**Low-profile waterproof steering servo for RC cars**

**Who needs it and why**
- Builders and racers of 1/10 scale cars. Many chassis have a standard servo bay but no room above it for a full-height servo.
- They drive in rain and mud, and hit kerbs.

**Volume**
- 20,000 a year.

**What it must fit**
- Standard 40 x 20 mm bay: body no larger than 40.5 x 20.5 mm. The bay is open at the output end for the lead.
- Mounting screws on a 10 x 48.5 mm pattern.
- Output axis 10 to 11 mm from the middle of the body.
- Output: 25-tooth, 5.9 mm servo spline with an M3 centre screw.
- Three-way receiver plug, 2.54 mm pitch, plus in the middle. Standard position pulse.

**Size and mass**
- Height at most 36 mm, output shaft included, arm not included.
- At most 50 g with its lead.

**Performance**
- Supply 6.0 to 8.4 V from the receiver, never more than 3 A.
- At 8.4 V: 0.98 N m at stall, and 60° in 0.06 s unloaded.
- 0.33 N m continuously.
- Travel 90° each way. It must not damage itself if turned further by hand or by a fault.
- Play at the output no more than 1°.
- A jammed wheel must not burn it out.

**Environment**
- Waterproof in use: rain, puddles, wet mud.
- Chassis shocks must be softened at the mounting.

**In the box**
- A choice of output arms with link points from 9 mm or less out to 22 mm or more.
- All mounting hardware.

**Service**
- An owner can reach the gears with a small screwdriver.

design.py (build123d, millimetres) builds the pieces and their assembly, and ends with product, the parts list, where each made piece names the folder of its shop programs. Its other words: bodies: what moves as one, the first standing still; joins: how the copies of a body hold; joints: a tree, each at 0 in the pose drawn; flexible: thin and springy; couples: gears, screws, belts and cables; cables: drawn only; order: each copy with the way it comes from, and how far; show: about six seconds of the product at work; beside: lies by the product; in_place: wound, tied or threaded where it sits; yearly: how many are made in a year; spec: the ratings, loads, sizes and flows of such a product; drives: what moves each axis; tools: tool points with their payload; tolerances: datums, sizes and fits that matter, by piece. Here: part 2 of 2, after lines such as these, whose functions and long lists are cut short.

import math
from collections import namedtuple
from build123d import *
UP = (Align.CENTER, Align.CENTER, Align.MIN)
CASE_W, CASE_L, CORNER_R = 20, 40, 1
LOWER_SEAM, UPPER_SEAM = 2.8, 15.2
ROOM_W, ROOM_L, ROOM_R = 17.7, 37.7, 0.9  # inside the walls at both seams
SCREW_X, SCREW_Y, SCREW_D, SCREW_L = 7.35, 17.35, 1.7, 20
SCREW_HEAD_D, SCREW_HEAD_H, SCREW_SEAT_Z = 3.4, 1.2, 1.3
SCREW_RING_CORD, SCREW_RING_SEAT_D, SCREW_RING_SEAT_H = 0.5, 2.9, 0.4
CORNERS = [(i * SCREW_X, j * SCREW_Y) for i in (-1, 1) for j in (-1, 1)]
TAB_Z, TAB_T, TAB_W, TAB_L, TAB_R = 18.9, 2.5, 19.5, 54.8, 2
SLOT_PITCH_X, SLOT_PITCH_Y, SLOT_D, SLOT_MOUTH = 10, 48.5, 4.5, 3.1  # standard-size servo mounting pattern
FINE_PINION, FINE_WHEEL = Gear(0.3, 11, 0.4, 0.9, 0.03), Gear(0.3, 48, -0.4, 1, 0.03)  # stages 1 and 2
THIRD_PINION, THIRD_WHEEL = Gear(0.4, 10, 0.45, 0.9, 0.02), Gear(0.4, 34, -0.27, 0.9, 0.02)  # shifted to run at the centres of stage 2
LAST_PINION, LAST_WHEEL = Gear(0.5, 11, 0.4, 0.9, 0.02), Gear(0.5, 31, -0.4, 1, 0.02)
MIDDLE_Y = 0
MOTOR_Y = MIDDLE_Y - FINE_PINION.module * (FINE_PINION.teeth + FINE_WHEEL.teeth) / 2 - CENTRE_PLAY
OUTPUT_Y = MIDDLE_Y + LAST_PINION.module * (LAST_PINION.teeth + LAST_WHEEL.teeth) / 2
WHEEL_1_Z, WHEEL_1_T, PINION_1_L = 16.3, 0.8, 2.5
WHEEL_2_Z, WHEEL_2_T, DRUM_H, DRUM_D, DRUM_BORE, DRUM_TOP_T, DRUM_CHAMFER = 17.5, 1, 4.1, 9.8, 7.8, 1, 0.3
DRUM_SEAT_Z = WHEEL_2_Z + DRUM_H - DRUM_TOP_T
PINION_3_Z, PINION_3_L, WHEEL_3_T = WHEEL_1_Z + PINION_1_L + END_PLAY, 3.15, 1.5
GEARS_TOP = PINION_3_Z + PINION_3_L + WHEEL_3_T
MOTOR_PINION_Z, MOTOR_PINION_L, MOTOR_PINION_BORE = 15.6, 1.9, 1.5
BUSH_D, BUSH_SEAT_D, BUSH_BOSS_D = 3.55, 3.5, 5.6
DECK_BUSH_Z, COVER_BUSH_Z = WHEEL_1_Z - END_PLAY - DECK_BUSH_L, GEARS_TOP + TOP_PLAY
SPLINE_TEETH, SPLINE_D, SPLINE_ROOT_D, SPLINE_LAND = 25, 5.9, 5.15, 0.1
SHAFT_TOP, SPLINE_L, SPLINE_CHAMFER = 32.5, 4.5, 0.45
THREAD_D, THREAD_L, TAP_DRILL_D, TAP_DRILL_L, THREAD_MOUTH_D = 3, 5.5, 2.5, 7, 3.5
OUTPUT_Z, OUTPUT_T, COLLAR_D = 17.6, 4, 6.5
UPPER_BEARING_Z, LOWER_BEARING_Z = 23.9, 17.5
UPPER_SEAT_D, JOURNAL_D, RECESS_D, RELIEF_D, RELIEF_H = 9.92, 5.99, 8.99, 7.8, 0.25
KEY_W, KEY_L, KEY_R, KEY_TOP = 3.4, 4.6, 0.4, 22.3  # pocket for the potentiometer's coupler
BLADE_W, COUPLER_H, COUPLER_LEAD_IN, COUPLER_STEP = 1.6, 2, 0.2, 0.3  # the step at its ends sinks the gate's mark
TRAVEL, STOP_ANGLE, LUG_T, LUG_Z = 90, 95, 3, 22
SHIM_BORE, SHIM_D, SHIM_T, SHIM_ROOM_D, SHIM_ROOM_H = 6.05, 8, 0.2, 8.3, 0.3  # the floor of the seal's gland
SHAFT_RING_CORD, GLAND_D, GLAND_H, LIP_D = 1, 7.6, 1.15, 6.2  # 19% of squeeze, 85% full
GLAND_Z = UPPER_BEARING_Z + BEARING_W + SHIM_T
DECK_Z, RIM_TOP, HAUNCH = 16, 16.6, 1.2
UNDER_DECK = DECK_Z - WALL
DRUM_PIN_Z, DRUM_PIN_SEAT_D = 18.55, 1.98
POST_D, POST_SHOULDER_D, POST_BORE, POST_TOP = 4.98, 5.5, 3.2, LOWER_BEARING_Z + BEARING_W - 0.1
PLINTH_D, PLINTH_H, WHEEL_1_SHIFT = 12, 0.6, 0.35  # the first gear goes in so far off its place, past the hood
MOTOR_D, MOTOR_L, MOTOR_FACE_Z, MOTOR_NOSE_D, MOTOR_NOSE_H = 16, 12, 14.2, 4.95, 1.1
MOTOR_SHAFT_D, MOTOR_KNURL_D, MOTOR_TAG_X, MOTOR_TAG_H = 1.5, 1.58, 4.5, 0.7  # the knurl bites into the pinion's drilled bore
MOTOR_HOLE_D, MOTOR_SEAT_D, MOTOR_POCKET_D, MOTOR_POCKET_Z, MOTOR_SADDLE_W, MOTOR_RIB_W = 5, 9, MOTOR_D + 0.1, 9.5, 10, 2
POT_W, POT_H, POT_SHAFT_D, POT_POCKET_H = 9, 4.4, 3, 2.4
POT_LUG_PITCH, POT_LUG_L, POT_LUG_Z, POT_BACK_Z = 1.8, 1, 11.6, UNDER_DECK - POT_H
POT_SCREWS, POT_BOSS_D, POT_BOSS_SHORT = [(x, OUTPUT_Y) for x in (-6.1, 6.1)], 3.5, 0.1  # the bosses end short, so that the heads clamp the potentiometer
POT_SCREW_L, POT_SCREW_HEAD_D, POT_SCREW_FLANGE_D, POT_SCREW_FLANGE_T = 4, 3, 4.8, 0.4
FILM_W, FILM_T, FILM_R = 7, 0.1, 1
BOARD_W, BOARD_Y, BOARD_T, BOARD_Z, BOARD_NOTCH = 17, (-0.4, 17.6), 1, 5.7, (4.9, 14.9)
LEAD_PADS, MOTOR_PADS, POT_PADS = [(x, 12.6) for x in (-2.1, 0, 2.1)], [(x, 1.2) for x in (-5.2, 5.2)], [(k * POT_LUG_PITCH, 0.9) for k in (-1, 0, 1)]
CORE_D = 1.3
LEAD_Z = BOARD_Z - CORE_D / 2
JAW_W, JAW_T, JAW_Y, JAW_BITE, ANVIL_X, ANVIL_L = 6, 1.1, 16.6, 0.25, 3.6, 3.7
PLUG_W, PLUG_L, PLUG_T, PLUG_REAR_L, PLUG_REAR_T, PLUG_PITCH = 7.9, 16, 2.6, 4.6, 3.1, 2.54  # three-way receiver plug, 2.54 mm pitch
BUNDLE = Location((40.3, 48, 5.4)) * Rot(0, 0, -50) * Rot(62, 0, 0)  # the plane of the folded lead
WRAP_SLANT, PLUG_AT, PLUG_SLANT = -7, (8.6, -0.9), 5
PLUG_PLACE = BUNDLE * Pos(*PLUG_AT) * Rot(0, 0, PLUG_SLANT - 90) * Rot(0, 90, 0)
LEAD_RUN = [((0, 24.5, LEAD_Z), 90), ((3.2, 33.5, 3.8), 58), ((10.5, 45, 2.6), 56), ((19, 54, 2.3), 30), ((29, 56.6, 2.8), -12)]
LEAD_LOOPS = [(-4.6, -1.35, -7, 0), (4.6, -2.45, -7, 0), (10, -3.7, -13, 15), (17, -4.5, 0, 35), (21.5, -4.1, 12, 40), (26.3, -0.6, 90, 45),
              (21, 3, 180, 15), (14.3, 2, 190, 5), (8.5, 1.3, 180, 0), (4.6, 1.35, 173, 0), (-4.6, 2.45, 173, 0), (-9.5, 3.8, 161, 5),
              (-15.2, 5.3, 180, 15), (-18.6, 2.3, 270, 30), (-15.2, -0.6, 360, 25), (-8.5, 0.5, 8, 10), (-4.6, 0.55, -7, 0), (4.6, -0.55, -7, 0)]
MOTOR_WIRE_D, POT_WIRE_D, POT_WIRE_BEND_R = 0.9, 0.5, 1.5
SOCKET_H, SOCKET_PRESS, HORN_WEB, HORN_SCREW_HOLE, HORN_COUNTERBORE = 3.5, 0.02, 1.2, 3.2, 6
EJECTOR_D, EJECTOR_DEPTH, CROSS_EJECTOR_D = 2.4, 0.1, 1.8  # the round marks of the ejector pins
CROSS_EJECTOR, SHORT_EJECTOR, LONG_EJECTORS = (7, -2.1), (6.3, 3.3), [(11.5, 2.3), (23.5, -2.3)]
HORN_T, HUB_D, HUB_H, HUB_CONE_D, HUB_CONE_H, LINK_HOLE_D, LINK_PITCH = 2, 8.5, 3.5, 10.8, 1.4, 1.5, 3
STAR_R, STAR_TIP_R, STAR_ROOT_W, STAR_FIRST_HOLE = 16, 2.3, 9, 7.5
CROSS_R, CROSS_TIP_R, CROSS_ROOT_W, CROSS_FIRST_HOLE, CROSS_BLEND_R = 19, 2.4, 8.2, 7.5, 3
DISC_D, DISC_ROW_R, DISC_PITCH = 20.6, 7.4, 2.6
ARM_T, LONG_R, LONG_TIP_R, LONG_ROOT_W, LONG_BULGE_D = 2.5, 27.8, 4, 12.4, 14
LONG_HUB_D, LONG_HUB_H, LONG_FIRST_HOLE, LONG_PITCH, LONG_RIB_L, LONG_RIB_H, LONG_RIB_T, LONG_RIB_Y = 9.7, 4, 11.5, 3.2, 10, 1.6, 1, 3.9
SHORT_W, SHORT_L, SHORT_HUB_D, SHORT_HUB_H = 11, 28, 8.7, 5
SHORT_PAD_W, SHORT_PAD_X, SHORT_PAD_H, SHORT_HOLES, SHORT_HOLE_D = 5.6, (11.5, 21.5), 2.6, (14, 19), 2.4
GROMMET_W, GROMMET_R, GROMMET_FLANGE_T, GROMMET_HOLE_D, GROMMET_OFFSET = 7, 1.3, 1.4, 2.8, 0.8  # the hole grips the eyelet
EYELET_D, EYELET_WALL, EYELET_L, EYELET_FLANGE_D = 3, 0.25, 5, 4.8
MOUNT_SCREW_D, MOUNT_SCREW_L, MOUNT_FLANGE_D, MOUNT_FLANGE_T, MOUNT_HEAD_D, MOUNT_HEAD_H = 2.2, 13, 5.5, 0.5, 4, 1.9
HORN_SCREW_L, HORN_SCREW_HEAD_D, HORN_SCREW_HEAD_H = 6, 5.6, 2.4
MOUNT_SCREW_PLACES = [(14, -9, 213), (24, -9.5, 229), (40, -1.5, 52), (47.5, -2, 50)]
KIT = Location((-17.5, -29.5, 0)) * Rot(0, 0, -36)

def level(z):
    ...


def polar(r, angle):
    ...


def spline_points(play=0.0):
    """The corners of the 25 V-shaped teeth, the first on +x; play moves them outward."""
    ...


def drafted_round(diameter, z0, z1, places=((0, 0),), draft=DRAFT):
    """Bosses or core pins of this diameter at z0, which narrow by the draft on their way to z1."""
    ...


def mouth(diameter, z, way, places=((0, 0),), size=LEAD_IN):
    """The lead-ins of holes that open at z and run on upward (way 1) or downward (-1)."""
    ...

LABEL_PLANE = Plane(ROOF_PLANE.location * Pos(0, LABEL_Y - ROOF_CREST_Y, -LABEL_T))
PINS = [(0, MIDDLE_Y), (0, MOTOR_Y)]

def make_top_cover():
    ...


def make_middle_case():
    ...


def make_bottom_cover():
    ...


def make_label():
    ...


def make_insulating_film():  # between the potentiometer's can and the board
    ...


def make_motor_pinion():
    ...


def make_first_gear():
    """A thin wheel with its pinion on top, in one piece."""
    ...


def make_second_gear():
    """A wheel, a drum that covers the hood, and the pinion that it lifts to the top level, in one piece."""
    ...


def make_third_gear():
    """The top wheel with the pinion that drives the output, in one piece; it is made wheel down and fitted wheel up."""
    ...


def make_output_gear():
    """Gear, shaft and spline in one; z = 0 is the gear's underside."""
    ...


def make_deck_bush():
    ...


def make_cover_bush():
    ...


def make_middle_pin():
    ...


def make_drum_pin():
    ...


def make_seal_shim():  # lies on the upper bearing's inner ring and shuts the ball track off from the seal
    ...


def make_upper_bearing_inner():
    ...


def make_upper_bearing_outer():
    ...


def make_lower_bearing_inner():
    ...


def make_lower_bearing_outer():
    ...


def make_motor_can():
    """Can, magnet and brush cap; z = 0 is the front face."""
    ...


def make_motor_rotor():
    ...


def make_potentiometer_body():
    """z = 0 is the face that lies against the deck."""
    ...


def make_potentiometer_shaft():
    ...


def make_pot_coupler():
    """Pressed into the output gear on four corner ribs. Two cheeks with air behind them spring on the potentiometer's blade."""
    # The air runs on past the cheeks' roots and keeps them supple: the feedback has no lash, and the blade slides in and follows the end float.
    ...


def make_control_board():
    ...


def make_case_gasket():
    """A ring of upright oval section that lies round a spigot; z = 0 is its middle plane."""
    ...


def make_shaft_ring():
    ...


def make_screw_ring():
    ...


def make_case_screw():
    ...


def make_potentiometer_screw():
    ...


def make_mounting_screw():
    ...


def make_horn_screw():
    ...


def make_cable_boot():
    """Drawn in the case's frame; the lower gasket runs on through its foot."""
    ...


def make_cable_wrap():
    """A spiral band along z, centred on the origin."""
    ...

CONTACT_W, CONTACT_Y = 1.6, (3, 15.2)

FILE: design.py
def make_plug_housing():
    """The lead enters at y = 0, the receiver's pins at the far end."""
    with BuildPart() as plug:
        Box(PLUG_W, PLUG_L, PLUG_T, align=(Align.CENTER, Align.MIN, Align.CENTER))
        chamfer(plug.edges().filter_by(Axis.Y).group_by(Axis.Z)[-1], 0.4)
        Box(PLUG_W, PLUG_REAR_L, PLUG_REAR_T, align=(Align.CENTER, Align.MIN, Align.CENTER))
        with GridLocations(PLUG_PITCH, 0, 3, 1):
            Box(CONTACT_W, CONTACT_Y[1], CONTACT_W, align=(Align.CENTER, Align.MIN, Align.CENTER), mode=Mode.SUBTRACT)
            Box(1, PLUG_L, 1, align=(Align.CENTER, Align.MIN, Align.CENTER), mode=Mode.SUBTRACT)
            with Locations((0, PLUG_L - 4, 0)):
                Box(1.4, 2.6, PLUG_T, align=UP, mode=Mode.SUBTRACT)  # latch windows
    return plug.part


def make_plug_contact():
    with BuildPart() as contact:
        with BuildSketch(Plane.XZ.offset(-CONTACT_Y[0])):
            Rectangle(CONTACT_W, CONTACT_W)
        extrude(amount=CONTACT_Y[0] - CONTACT_Y[1])
        with BuildSketch(Plane.XZ.offset(-CONTACT_Y[1])):
            Rectangle(0.7, 0.7)
        extrude(amount=7, mode=Mode.SUBTRACT)
    return contact.part


def horn(plate, thickness, hub_d, hub_h, holes, hole_d=LINK_HOLE_D, cone=False, extra=None, ejectors=(), ejector_d=EJECTOR_D):
    """A horn as it lies, hub up: the plate, the splined hub, the seat of the centre screw and the link holes."""
    top = thickness + hub_h
    with BuildPart() as part:
        extrude(plate, thickness)
        add(drafted_round(hub_d, thickness, top, draft=1))
        chamfer(part.edges().sort_by(Axis.Z)[-1], 0.2)
        if ejectors:
            with BuildSketch(level(thickness)), Locations(*ejectors):
                Circle(ejector_d / 2)
            extrude(amount=-EJECTOR_DEPTH, mode=Mode.SUBTRACT)
        if cone:
            with Locations((0, 0, thickness)):
                Cone(HUB_CONE_D / 2, hub_d / 2 - 0.1, HUB_CONE_H, align=UP)
        if extra:
            add(extra)
        with BuildSketch(level(top)):
            Polygon(*spline_points(-SOCKET_PRESS / 2), align=None)
        extrude(amount=-SOCKET_H, mode=Mode.SUBTRACT)
        add(mouth(SPLINE_ROOT_D - 0.1, top, -1, size=0.5), mode=Mode.SUBTRACT)
        Cylinder(HORN_COUNTERBORE / 2, top - SOCKET_H - HORN_WEB, align=UP, mode=Mode.SUBTRACT)
        Cylinder(HORN_SCREW_HOLE / 2, top, align=UP, mode=Mode.SUBTRACT)
        with Locations(*holes):
            Cylinder(hole_d / 2, top, align=UP, mode=Mode.SUBTRACT)
    return part.part


def arms(count, reach, tip_r, root_w, blend=0.0):
    """Tapered arms with round tips, the first along +x."""
    tip = reach - tip_r
    lean = math.atan2(root_w / 2, tip) - math.asin(tip_r / math.hypot(tip, root_w / 2))
    x, y = tip + tip_r * math.sin(lean), tip_r * math.cos(lean)
    with BuildSketch(mode=Mode.PRIVATE) as arm:
        with BuildLine():
            Polyline((x, y), (0, root_w / 2), (0, -root_w / 2), (x, -y))
            ThreePointArc((x, -y), (reach, 0), (x, y))
        make_face()
    with BuildSketch(mode=Mode.PRIVATE) as plate:
        with PolarLocations(0, count):
            add(arm.sketch)
        if blend:
            fillet(plate.vertices().filter_by(lambda v: math.hypot(v.X, v.Y) < reach / 2), blend)
    return plate.sketch


def arm_holes(count, first, pitch, holes):
    return [polar(first + k * pitch, 2 * math.pi * n / count) for n in range(count) for k in range(holes)]


def make_star_horn():
    return horn(arms(6, STAR_R, STAR_TIP_R, STAR_ROOT_W, 0.5), HORN_T, HUB_D, HUB_H, arm_holes(6, STAR_FIRST_HOLE, LINK_PITCH, 3), cone=True)


def make_cross_horn():
    plate, ejectors = arms(4, CROSS_R, CROSS_TIP_R, CROSS_ROOT_W, CROSS_BLEND_R), [arm * Pos(CROSS_EJECTOR) for arm in PolarLocations(0, 4)]
    return horn(plate, HORN_T, HUB_D, HUB_H, arm_holes(4, CROSS_FIRST_HOLE, LINK_PITCH, 4), cone=True, ejectors=ejectors, ejector_d=CROSS_EJECTOR_D)


def make_disc_horn():
    with BuildSketch() as plate:
        Circle(DISC_D / 2)
    holes = [row * Pos(0, k * DISC_PITCH) for row in PolarLocations(DISC_ROW_R, 4) for k in (-1, 0, 1)]
    return horn(plate.sketch, HORN_T, HUB_D, HUB_H, holes, ejectors=PolarLocations(DISC_ROW_R, 4, 45).locations)


def make_long_horn():
    with BuildSketch() as plate:
        add(arms(2, LONG_R, LONG_TIP_R, LONG_ROOT_W))
        Circle(LONG_BULGE_D / 2)
    with BuildPart() as ribs:
        with BuildSketch(Plane.XZ.offset(LONG_RIB_Y)):
            Polygon((-LONG_RIB_L, ARM_T), (LONG_RIB_L, ARM_T), (0, ARM_T + LONG_RIB_H), align=None)
        extrude(amount=LONG_RIB_T / 2, both=True)
        mirror(about=Plane.XZ)
    ejectors = [arm * Pos(at) for arm in PolarLocations(0, 2) for at in LONG_EJECTORS]
    return horn(plate.sketch, ARM_T, LONG_HUB_D, LONG_HUB_H, arm_holes(2, LONG_FIRST_HOLE, LONG_PITCH, 5), extra=ribs.part, ejectors=ejectors)


def make_short_horn():
    with BuildSketch() as plate, Locations(((SHORT_L - SHORT_W) / 2, 0)):
        SlotOverall(SHORT_L, SHORT_W)
    with BuildPart() as pad:
        with BuildSketch(level(ARM_T)) as outline:
            with Locations((sum(SHORT_PAD_X) / 2, 0)):
                Rectangle(SHORT_PAD_X[1] - SHORT_PAD_X[0], SHORT_PAD_W)
            fillet(outline.vertices().group_by(Axis.X)[-1], SHORT_PAD_W / 2 - 0.1)
            chamfer(outline.vertices().group_by(Axis.X)[0], 1.2)
        extrude(amount=SHORT_PAD_H)
    ejectors = [(SHORT_EJECTOR[0], side * SHORT_EJECTOR[1]) for side in (-1, 1)]
    return horn(plate.sketch, ARM_T, SHORT_HUB_D, SHORT_HUB_H, [(x, 0) for x in SHORT_HOLES], SHORT_HOLE_D, extra=pad.part, ejectors=ejectors)


def make_grommet():
    """Two square flanges and a waist that fills a tab's keyhole slot; the hole is on the z axis."""
    with BuildPart() as grommet:
        for z in (0, GROMMET_FLANGE_T + TAB_T):
            with BuildSketch(level(z)), Locations((GROMMET_OFFSET, 0)):
                RectangleRounded(GROMMET_W, GROMMET_W, GROMMET_R)
            extrude(amount=GROMMET_FLANGE_T)
        fillet(grommet.edges().group_by(Axis.Z)[0] + grommet.edges().group_by(Axis.Z)[-1], 0.3)
        with BuildSketch(level(GROMMET_FLANGE_T)):
            Circle(SLOT_D / 2)
            Rectangle((TAB_L - SLOT_PITCH_Y) / 2, SLOT_MOUTH, align=(Align.MIN, Align.CENTER))
        extrude(amount=TAB_T)
        Cylinder(GROMMET_HOLE_D / 2, TAB_T + 2 * GROMMET_FLANGE_T, align=UP, mode=Mode.SUBTRACT)
    return grommet.part


def make_eyelet():
    with BuildPart() as eyelet:
        with BuildSketch(Plane.XZ) as wall:
            inner, outer = EYELET_D / 2 - EYELET_WALL, EYELET_D / 2
            Polygon((inner, 0), (EYELET_FLANGE_D / 2, 0), (EYELET_FLANGE_D / 2, EYELET_WALL), (outer, EYELET_WALL), (outer, EYELET_L), (inner, EYELET_L), align=None)
            fillet(wall.vertices().sort_by_distance((outer, EYELET_WALL))[0], 0.45)
            fillet(wall.vertices().sort_by_distance((inner, 0))[0], 0.45 + EYELET_WALL)
        revolve(axis=Axis.Z)
    return eyelet.part


def on_axis(y, z, turn=0):
    """The place of a gear whose first tooth points to +y, or is turned further to mesh."""
    return Location((0, y, z), (0, 0, 90 + turn))


def in_kit(x, y, turn=0):
    return KIT * Pos(x, y) * Rot(0, 0, turn)


def lying(x, y, turn, rim_d, foot_d, length):
    """The place of a headed piece that lies on its rim and its far end; its +z points along turn."""
    tilt = math.atan2((rim_d - foot_d) / 2, length)
    return in_kit(x, y, turn) * Pos(0, 0, rim_d / 2 * math.cos(tilt)) * Rot(0, 90 - math.degrees(tilt), 0)


def waypoint(place, along=(1, 0, 0)):
    return ["case", list(place.position), list((place * Pos(along)).position - place.position)]


def lead_core(k):
    """Core k (-1, 0, 1) of the flat lead: from its pad through the clamp and the boot, three times through the wrap, to its contact."""
    x, y = LEAD_PADS[1 - k]
    through = [["case", [*at, LEAD_Z], [0, 1, 0]] for at in ((x, y), (-k * CORE_D, JAW_Y), (-k * CORE_D, ROOM_L / 2 - 0.2))]
    through += [waypoint(Pos(at) * Rot(0, 0, heading) * Pos(0, k * CORE_D)) for at, heading in LEAD_RUN]
    through += [waypoint(BUNDLE * Pos(u, v) * Rot(0, 0, heading) * Rot(roll, 0, 0) * Pos(0, 0, -k * CORE_D)) for u, v, heading, roll in LEAD_LOOPS]
    through += [waypoint(PLUG_PLACE * Pos(k * PLUG_PITCH, y), (0, 1, 0)) for y in (0, CONTACT_Y[0])]
    return {"d": CORE_D, "finish": "black rubber", "through": through}


def motor_wire(k, finish):
    (x, y), z = MOTOR_PADS[k], MOTOR_FACE_Z - MOTOR_L - MOTOR_WIRE_D / 2 - 0.03
    tag_x = math.copysign(MOTOR_TAG_X, x)
    through = [["case", [tag_x, MOTOR_Y + 1, z], [0, 1, 0]], ["case", [x, y - (BOARD_Z - z), z], [0, 1, 0]], ["case", [x, y, BOARD_Z], [0, 0, 1]]]
    return {"d": MOTOR_WIRE_D, "finish": finish, "through": through}


def potentiometer_wire(k, finish):
    """From its lug round and back under the potentiometer to the far end of the board: 21 mm, enough to hold the board outside the case."""
    (x, y), r = POT_PADS[k], POT_WIRE_BEND_R
    lug_y, run_z = OUTPUT_Y + POT_W / 2 + POT_LUG_L, POT_LUG_Z - 2 * r
    way = [((lug_y, POT_LUG_Z), (1, 0)), ((lug_y + r, run_z + r), (0, -1)), ((lug_y, run_z), (-1, 0)), ((y + r, run_z), (-1, 0)), ((y, run_z - r), (0, -1)), ((y, BOARD_Z + BOARD_T), (0, -1))]
    return {"d": POT_WIRE_D, "finish": finish, "through": [["case", [x, *at], [0, *along]] for at, along in way]}


def copies(name, count):
    return [f"{name}-{k + 1}" for k in range(count)]


if __name__ == "__main__":
    cover_bush, gasket, screw_ring, case_screw = make_cover_bush(), make_case_gasket(), make_screw_ring(), make_case_screw()
    potentiometer_screw = make_potentiometer_screw()
    contact, grommet, eyelet, mounting_screw = make_plug_contact(), make_grommet(), make_eyelet(), make_mounting_screw()
    assembly = Compound(children=[
        Location() * make_middle_case(),  # Middle case-1
        Location() * make_top_cover(),  # Top cover-1
        Location() * make_bottom_cover(),  # Bottom cover-1
        LABEL_PLANE.location * make_label(),  # Label-1
        Location((0, MIDDLE_Y, DECK_BUSH_Z)) * make_deck_bush(),  # Deck bush-1
        *[Location((x, y, COVER_BUSH_Z)) * cover_bush for x, y in PINS],  # Cover bush
        Location((0, MIDDLE_Y, DECK_BUSH_Z)) * make_middle_pin(),  # Middle pin-1
        Location((0, MOTOR_Y, DRUM_PIN_Z)) * make_drum_pin(),  # Drum pin-1
        Location((0, MOTOR_Y, MOTOR_FACE_Z)) * make_motor_can(),  # Motor can-1
        Location((0, MOTOR_Y, MOTOR_FACE_Z)) * make_motor_rotor(),  # Motor rotor-1
        on_axis(MOTOR_Y, MOTOR_PINION_Z, 180) * make_motor_pinion(),  # Motor pinion-1
        on_axis(MIDDLE_Y, WHEEL_1_Z) * make_first_gear(),  # First gear-1
        on_axis(MOTOR_Y, WHEEL_2_Z, 90) * make_second_gear(),  # Second gear-1
        on_axis(MIDDLE_Y, GEARS_TOP) * Rot(180, 0, 0) * make_third_gear(),  # Third gear-1
        on_axis(OUTPUT_Y, OUTPUT_Z) * make_output_gear(),  # Output gear-1
        Location((0, OUTPUT_Y, UPPER_BEARING_Z)) * make_upper_bearing_inner(),  # Upper bearing inner ring-1
        Location((0, OUTPUT_Y, UPPER_BEARING_Z)) * make_upper_bearing_outer(),  # Upper bearing outer ring-1
        Location((0, OUTPUT_Y, LOWER_BEARING_Z)) * make_lower_bearing_inner(),  # Lower bearing inner ring-1
        Location((0, OUTPUT_Y, LOWER_BEARING_Z)) * make_lower_bearing_outer(),  # Lower bearing outer ring-1
        Location((0, OUTPUT_Y, GLAND_Z - SHIM_T)) * make_seal_shim(),  # Seal shim-1
        Location((0, OUTPUT_Y, GLAND_Z + GLAND_H / 2)) * make_shaft_ring(),  # Shaft O-ring-1
        Location((0, OUTPUT_Y, UNDER_DECK)) * make_potentiometer_body(),  # Potentiometer body-1
        on_axis(OUTPUT_Y, UNDER_DECK) * make_potentiometer_shaft(),  # Potentiometer shaft-1
        on_axis(OUTPUT_Y, KEY_TOP - COUPLER_H) * make_pot_coupler(),  # Potentiometer coupler-1
        *[Location((x, y, POT_BACK_Z), (180, 0, 0)) * potentiometer_screw for x, y in POT_SCREWS],  # Potentiometer screw
        Location((0, OUTPUT_Y, POT_BACK_Z - FILM_T)) * make_insulating_film(),  # Insulating film-1
        Location((0, 0, BOARD_Z)) * make_control_board(),  # Control board-1
        Location() * make_cable_boot(),  # Cable boot-1
        *[Location((0, 0, seam)) * gasket for seam in (LOWER_SEAM, UPPER_SEAM)],  # Case gasket
        *[Location((x, y, SCREW_SEAT_Z + SCREW_RING_SEAT_H / 2)) * screw_ring for x, y in CORNERS],  # Screw O-ring
        *[Location((x, y, SCREW_SEAT_Z), (180, 0, 0)) * case_screw for x, y in CORNERS],  # Case screw
        BUNDLE * Rot(0, 0, WRAP_SLANT) * Rot(0, 90, 0) * make_cable_wrap(),  # Cable wrap-1
        PLUG_PLACE * make_plug_housing(),  # Plug housing-1
        *[PLUG_PLACE * Pos(k * PLUG_PITCH, 0) * contact for k in (-1, 0, 1)],  # Plug contact
        in_kit(-42.5, -6.5, 35) * make_star_horn(),  # Star horn-1
        in_kit(1.5, -5, 180) * make_short_horn(),  # Short horn-1
        in_kit(-18.5, -31, -12) * make_disc_horn(),  # Disc horn-1
        in_kit(-34.5, -52, 3) * make_cross_horn(),  # Cross horn-1
        in_kit(22.5, -56) * make_long_horn(),  # Long horn-1
        *[in_kit(x, y, -12) * grommet for x, y in ((0.5, -33.5), (12.5, -31), (23, -30), (33.5, -29))],  # Grommet
        *[lying(*place, MOUNT_FLANGE_D, MOUNT_SCREW_D, MOUNT_SCREW_L - 2) * mounting_screw for place in MOUNT_SCREW_PLACES],  # Mounting screw
        lying(56, -2.5, 56, HORN_SCREW_HEAD_D, THREAD_D, HORN_SCREW_L - 0.35) * make_horn_screw(),  # Horn screw-1
        *[in_kit(x, -23) * eyelet for x in (46, 52.5)],  # Eyelet
        *[lying(x, -37, turn, EYELET_FLANGE_D, EYELET_D, EYELET_L) * Rot(180, 0, 0) * Pos(0, 0, -EYELET_WALL) * eyelet for x, turn in ((44.5, 200), (52.5, 270))],  # Eyelet
    ])

NYLON, ACETAL, BRASS = "PA6-GF30", "acetal (POM)", "brass C360"
OUTPUT_STEEL, GEAR_STEEL = "stainless steel 420", "case-hardening steel 16MnCr5"
CASE_BLACK, HORN_BLACK = "#1d1e1d plastic", "#282a3a plastic"
MOTOR = "coreless motor 16 x 12, brushed, shaft 1.5 knurled to 1.58, 8.4 V, 32700 rpm, 1.9 ohm, 22 uH, 2.45 mN m/A, winding to 130 C, with suppression capacitor"
POTENTIOMETER = "servo potentiometer 9 mm, 5k linear, 220 degrees, flatted shaft 3"
UPPER, LOWER = "ball bearing MR106, open, 6 x 10 x 2.5", "ball bearing MR95, open, 5 x 9 x 2.5"
PLUG = "servo connector, supply plug for 6 to 8.4 V DC at 3 A and pulse, three crimp contacts at 2.54 mm, keyed"
KIT_COPIES = ["Star horn-1", "Short horn-1", "Disc horn-1", "Cross horn-1", "Long horn-1", *copies("Grommet", 4), *copies("Mounting screw", 4), "Horn screw-1", *copies("Eyelet", 4)]
ABOVE, BELOW = {"from": [0, 0, 1], "travel": 22}, {"from": [0, 0, -1], "travel": 26}
Z = [0, 0, 1]

product = {
    "name": "Low-profile waterproof RC servo",
    "yearly": 20000,
    "pieces": {
        "Top cover": {"folder": "top_cover", "material": NYLON, "finish": CASE_BLACK},
        "Middle case": {"folder": "middle_case", "material": NYLON, "finish": CASE_BLACK},
        "Bottom cover": {"folder": "bottom_cover", "material": NYLON, "finish": CASE_BLACK},
        "Label": {"folder": "label", "material": "PET", "finish": "#9a9ea1 plastic"},
        "Insulating film": {"folder": "insulating_film", "material": "PET", "finish": "#d9a02b plastic"},
        "Output gear": {"folder": "output_gear", "material": OUTPUT_STEEL, "finish": "stainless steel"},
        "First gear": {"folder": "first_gear", "material": GEAR_STEEL, "finish": "blackened steel"},
        "Second gear": {"folder": "second_gear", "material": GEAR_STEEL, "finish": "blackened steel"},
        "Third gear": {"folder": "third_gear", "material": GEAR_STEEL, "finish": "blackened steel"},
        "Motor pinion": {"folder": "motor_pinion", "material": BRASS, "finish": "brass"},
        "Deck bush": {"folder": "deck_bush", "material": BRASS, "finish": "brass"},
        "Cover bush": {"folder": "cover_bush", "material": BRASS, "finish": "brass"},
        "Control board": {"folder": "control_board", "material": "FR4", "finish": "green plastic"},
        "Potentiometer coupler": {"folder": "pot_coupler", "material": ACETAL, "finish": "white plastic"},
        "Case gasket": {"folder": "case_gasket", "material": "silicone", "finish": "black rubber"},
        "Cable boot": {"folder": "cable_boot", "material": "rubber CR", "finish": "black rubber"},
        "Grommet": {"folder": "grommet", "material": "rubber CR", "finish": "#2b2e3a rubber"},
        "Star horn": {"folder": "star_horn", "material": NYLON, "finish": HORN_BLACK},
        "Cross horn": {"folder": "cross_horn", "material": NYLON, "finish": HORN_BLACK},
        "Disc horn": {"folder": "disc_horn", "material": NYLON, "finish": HORN_BLACK},
        "Long horn": {"folder": "long_horn", "material": NYLON, "finish": HORN_BLACK},
        "Short horn": {"folder": "short_horn", "material": NYLON, "finish": HORN_BLACK},
        "Motor can": {"bought": MOTOR, "material": "steel, nickel plated", "finish": "nickel", "grams": 10.6},
        "Motor rotor": {"bought": MOTOR, "material": "stainless steel and copper", "finish": "copper", "grams": 1.9},
        "Potentiometer body": {"bought": POTENTIOMETER, "material": "PBT and steel", "finish": "black plastic", "grams": 0.8},
        "Potentiometer shaft": {"bought": POTENTIOMETER, "material": "stainless steel", "finish": "steel", "grams": 0.5},
        "Upper bearing inner ring": {"bought": UPPER, "material": "bearing steel 100Cr6", "finish": "steel", "grams": 0.2},
        "Upper bearing outer ring": {"bought": UPPER, "material": "bearing steel 100Cr6", "finish": "steel", "grams": 0.5},
        "Lower bearing inner ring": {"bought": LOWER, "material": "bearing steel 100Cr6", "finish": "steel", "grams": 0.1},
        "Lower bearing outer ring": {"bought": LOWER, "material": "bearing steel 100Cr6", "finish": "steel", "grams": 0.4},
        "Middle pin": {"bought": "needle roller 2 x 11.8, DIN 5402, hardened and ground", "material": "hardened steel, 60 HRC", "finish": "ground steel", "grams": 0.3},
        "Drum pin": {"bought": "needle roller 2 x 7.8, DIN 5402, hardened and ground", "material": "hardened steel, 60 HRC", "finish": "ground steel", "grams": 0.2},
        "Seal shim": {"bought": "shim washer 6 x 8 x 0.2, stainless", "material": "stainless steel 304", "finish": "stainless steel", "grams": 0.03},
        "Shaft O-ring": {"bought": "ORING 6x1", "material": "rubber NBR", "finish": "black rubber"},
        "Screw O-ring": {"bought": "O-ring 1.7 x 0.5, NBR", "material": "rubber NBR", "finish": "black rubber", "grams": 0.01},
        "Case screw": {"bought": "thread-forming screw for plastics 1.7 x 20, pan head, cross recess, stainless A2", "material": "stainless steel 304", "finish": "stainless steel", "grams": 0.4,
                       "threads": [{"male": True, "d": SCREW_D, "pitch": -0.6, "from": [0, 0, 7 - SCREW_L], "to": [0, 0, -SCREW_L]}]},
        "Potentiometer screw": {"bought": "thread-forming screw for plastics 1.7 x 4, flanged pan head 4.8, cross recess, stainless A2", "material": "stainless steel 304", "finish": "stainless steel", "grams": 0.15,
                                "threads": [{"male": True, "d": SCREW_D, "pitch": -0.6, "from": [0, 0, 0], "to": [0, 0, -POT_SCREW_L]}]},
        "Plug housing": {"bought": PLUG, "material": "PA6", "finish": "black plastic", "grams": 0.3},
        "Plug contact": {"bought": PLUG, "material": "phosphor bronze", "finish": "gold", "grams": 0.06},
        "Cable wrap": {"bought": "spiral cable wrap 6 mm, polyethylene, five turns", "material": "HDPE", "finish": "#dfe2e2 plastic", "grams": 0.1, "flexible": True},
        "Eyelet": {"bought": "tubular rivet 3 x 0.25 x 5, flange 4.8, brass", "material": "brass C260", "finish": "brass", "grams": 0.11},
        "Mounting screw": {"bought": "self-tapping screw 2.2 x 13, flanged pan head, cross recess, nickel plated", "material": "steel, nickel plated", "finish": "nickel", "grams": 0.5,
                           "threads": [{"male": True, "d": MOUNT_SCREW_D, "pitch": -0.8, "from": [0, 0, -4], "to": [0, 0, -MOUNT_SCREW_L]}]},
        "Horn screw": {"bought": "ISO7045 M3x6", "finish": "nickel"},
    },
    "bodies": {
        "case": ["Middle case-1"],
        "output": ["Output gear-1", "Upper bearing inner ring-1", "Seal shim-1", "Lower bearing outer ring-1", "Potentiometer coupler-1", "Potentiometer shaft-1"],
        "gear 3": ["Third gear-1"],
        "gear 2": ["Second gear-1"],
        "gear 1": ["First gear-1"],
        "rotor": ["Motor rotor-1", "Motor pinion-1"],
    },

    "joins": [
        # The bushes are knurled. They, the pins and the bearings also lie captive between the deck and the top cover.
        ["Deck bush-1", "Middle case-1", "press"], ["Cover bush-1", "Top cover-1", "press"], ["Cover bush-2", "Top cover-1", "press"],
        ["Drum pin-1", "Middle case-1", "press"],
        ["Upper bearing outer ring-1", "Top cover-1", "press"], ["Lower bearing outer ring-1", "Output gear-1", "press"],
        ["Motor pinion-1", "Motor rotor-1", "press"], ["Potentiometer coupler-1", "Output gear-1", "press"],
        # Heat-conducting silicone, 1 W/m K, fills the gaps between the can and the walls, and beds the board's thermistor against the can.
        ["Motor can-1", "Middle case-1", "glue"],
        # Silicone sealant, which peels off for repair. The boot is also bonded to the lead, which fills the grooves between its cores.
        ["Control board-1", "Middle case-1", "glue"], ["Cable boot-1", "Middle case-1", "glue"],
        # Self-adhesive.
        ["Insulating film-1", "Potentiometer body-1", "glue"], ["Label-1", "Top cover-1", "glue"],
    ],
    "joints": [
        # The range is the controller's; unpowered, the output turns on to 95 degrees each way, where its finger meets a lug
        {"name": "output", "type": "hinge", "on": "case", "moves": "output", "at": [0, OUTPUT_Y, UPPER_BEARING_Z], "axis": Z, "range": [-TRAVEL, TRAVEL]},
        {"name": "gear 3", "type": "hinge", "on": "case", "moves": "gear 3", "at": [0, MIDDLE_Y, PINION_3_Z], "axis": Z},
        {"name": "gear 2", "type": "hinge", "on": "case", "moves": "gear 2", "at": [0, MOTOR_Y, DRUM_SEAT_Z], "axis": Z},
        {"name": "gear 1", "type": "hinge", "on": "case", "moves": "gear 1", "at": [0, MIDDLE_Y, WHEEL_1_Z], "axis": Z},
        {"name": "rotor", "type": "hinge", "on": "case", "moves": "rotor", "at": [0, MOTOR_Y, MOTOR_FACE_Z], "axis": Z},
    ],
    # The motor drives and the output follows, with about 0.8 degrees of lash; the train is listed from the output back, without lash
    "couples": [
        {"follows": "gear 3", "drive": "output", "ratio": -LAST_WHEEL.teeth / LAST_PINION.teeth, "between": ["Third gear-1", "Output gear-1"]},
        {"follows": "gear 2", "drive": "gear 3", "ratio": -THIRD_WHEEL.teeth / THIRD_PINION.teeth, "between": ["Second gear-1", "Third gear-1"]},
        {"follows": "gear 1", "drive": "gear 2", "ratio": -FINE_WHEEL.teeth / FINE_PINION.teeth, "between": ["First gear-1", "Second gear-1"]},
        {"follows": "rotor", "drive": "gear 1", "ratio": -FINE_WHEEL.teeth / FINE_PINION.teeth, "between": ["Motor pinion-1", "First gear-1"]},
    ],
    # Free, the motor gives 60 degrees in 0.06 s at 8.4 V. Against a stall the current is held to 2.9 A, of which 0.1 turns the motor itself:
    # 2.8 A x 2.45 mN m/A x 182 x 0.81 = 1.01 N m at 7.4 and 8.4 V. At 6 V it draws 2.8 A and gives 0.97 N m.
    # The rated torque takes 0.91 A and 1.6 W in the winding, 0.75 A and 1.1 W if it is only held. With 38 K/W through the bedded can and the case,
    # the winding settles at about 115 C, or 80 C when holding, in air of 25 C. The motor's own 0.1 A raises the first to at least 136 C. The controller works the winding's temperature out from the
    # measured current and the thermistor, and cuts the current back at 120 C: after 4 s of stall from cold, sooner when warm.
    "drives": [{"joint": "output", "by": ["Motor can-1", "Motor rotor-1"], "rated": 0.33, "peak": 0.98, "speed": 1000, "brake": False}],
    "tools": [{"on": "Output gear-1", "at": [0, OUTPUT_Y, SHAFT_TOP], "payload_kg": 0.05}],  # a horn and its links
    # Supply: 6.0 to 8.4 V, 3 A at most, from the receiver through the plug and the lead (22 AWG: ground, plus, pulse) to J1.
    # Logic: 3.3 V, 10 mA, from the regulator U2; it feeds the controller U1, the potentiometer and the thermistor RT1.
    # Motor: the H-bridge Q1 to Q4 (30 V, 5 A or more), which brakes both ways, through the pads M1 and two wires of 26 AWG. By the shunt R3, U1 ends any pulse at 3 A.
    # Potentiometer: the pads RV1 and three wires of 32 AWG, wiper to U1's converter.
    # There is no brake, fuse or stop button: the controller limits the current, and the servo stops when the pulse or the supply is taken away.
    # The lead is one flat cable, drawn as its three cores; all wires are soldered to their pads and tags
    "cables": [
        *[lead_core(k) for k in (-1, 0, 1)],
        *[motor_wire(k, finish) for k, finish in enumerate(("red rubber", "blue rubber"))],
        *[potentiometer_wire(k, finish) for k, finish in enumerate(("green rubber", "yellow rubber", "red rubber"))],
    ],
    "order": [
        {"put": ["Middle case-1"]},
        {"put": ["Deck bush-1"], **ABOVE},
        {"group": "motor", "steps": [{"put": ["Motor can-1", "Motor rotor-1"]}, {"put": ["Motor pinion-1"], **ABOVE}]},
        {"put": ["@motor"], **BELOW},
        # On the bench, the lead is threaded through its boot, and it and the five wires are soldered to the board, and three of these to the potentiometer.
        # The board hangs outside the case on those while the potentiometer is screwed down.
        {"put": ["Potentiometer body-1", "Potentiometer shaft-1"], **BELOW},
        {"put": copies("Potentiometer screw", 2), **BELOW},
        {"put": ["Insulating film-1"], **BELOW},
        {"put": ["Cable boot-1"], **BELOW},
        # The motor's two wires are soldered last, to its tags, which stand out of the open case.
        {"put": ["Control board-1"], **BELOW},
        # A guide pin of the fixture holds the first gear on its axis until the middle pin is pushed through it.
        {"put": ["First gear-1"], "path": [[0, WHEEL_1_SHIFT, 0], [0, 0, 15]]},
        {"put": ["Middle pin-1", "Drum pin-1"], **ABOVE},
        {"put": ["Second gear-1"], **ABOVE},
        {"group": "output gear", "steps": [{"put": ["Output gear-1"]}, {"put": ["Potentiometer coupler-1"], **BELOW},
                                           {"put": ["Lower bearing outer ring-1", "Lower bearing inner ring-1"], **BELOW}]},
        # It slides on with its finger toward the lead and the potentiometer at mid travel.
        {"put": ["@output gear"], **ABOVE},
        {"put": ["Third gear-1"], **ABOVE},
        # The gears, their pins and the shaft's ring are greased here
        {"put": ["Case gasket-2"], **ABOVE},
        {"group": "top", "steps": [{"put": ["Top cover-1"]}, {"put": copies("Cover bush", 2), **BELOW}, {"put": ["Shaft O-ring-1"], **BELOW},
                                   {"put": ["Seal shim-1"], **BELOW}, {"put": ["Upper bearing outer ring-1", "Upper bearing inner ring-1"], **BELOW}]},
        {"put": ["@top"], **ABOVE},
        {"group": "bottom", "steps": [{"put": ["Bottom cover-1"]}, {"put": ["Case gasket-1"], **ABOVE}, {"put": copies("Screw O-ring", 4), **BELOW}]},
        {"put": ["@bottom"], **BELOW},
        {"put": copies("Case screw", 4), **BELOW},
        {"put": ["Label-1"], **ABOVE},
        {"put": ["Plug housing-1", *copies("Plug contact", 3)], **ABOVE},
        {"put": ["Cable wrap-1"], "in_place": "wound"},
        {"put": KIT_COPIES, **ABOVE},
    ],
    "show": [{"move": {"output": angle}, "seconds": seconds} for angle, seconds in ((45, 0.8), (-45, 1), (TRAVEL, 1.4), (-TRAVEL, 1.8), (0, 1))],
    "beside": KIT_COPIES,
    # The seats that set the gears' centres are held closer than the rest of the moulding.
    "tolerances": {
        "Middle case": {"datums": [[CASE_W / 2 - 0.3, 0, UPPER_SEAM], [0, MIDDLE_Y, DECK_Z - 0.5]],
                        "features": [{"at": [0, y, z], "d": d, "position": 0.11} for y, z, d in (
                            (MOTOR_Y, UNDER_DECK, MOTOR_HOLE_D), (MOTOR_Y, DRUM_PIN_Z + 1, DRUM_PIN_SEAT_D), (OUTPUT_Y, LOWER_BEARING_Z + 1, POST_D))]},
        "Top cover": {"datums": [[CASE_W / 2 - 0.3, 0, UPPER_SEAM], [0, MIDDLE_Y, COVER_BUSH_Z + 1]],
                      "features": [{"at": [0, y, z], "d": d, "position": 0.11} for y, z, d in (
                          (MOTOR_Y, COVER_BUSH_Z + 1, BUSH_SEAT_D), (OUTPUT_Y, UPPER_BEARING_Z + 1, UPPER_SEAT_D))]},
    },
    "spec": {"grams": 45, "volts": 8.4, "watts": 8.5, "loads": [{"joint": "output", "newton_metres": 0.98}]},
}
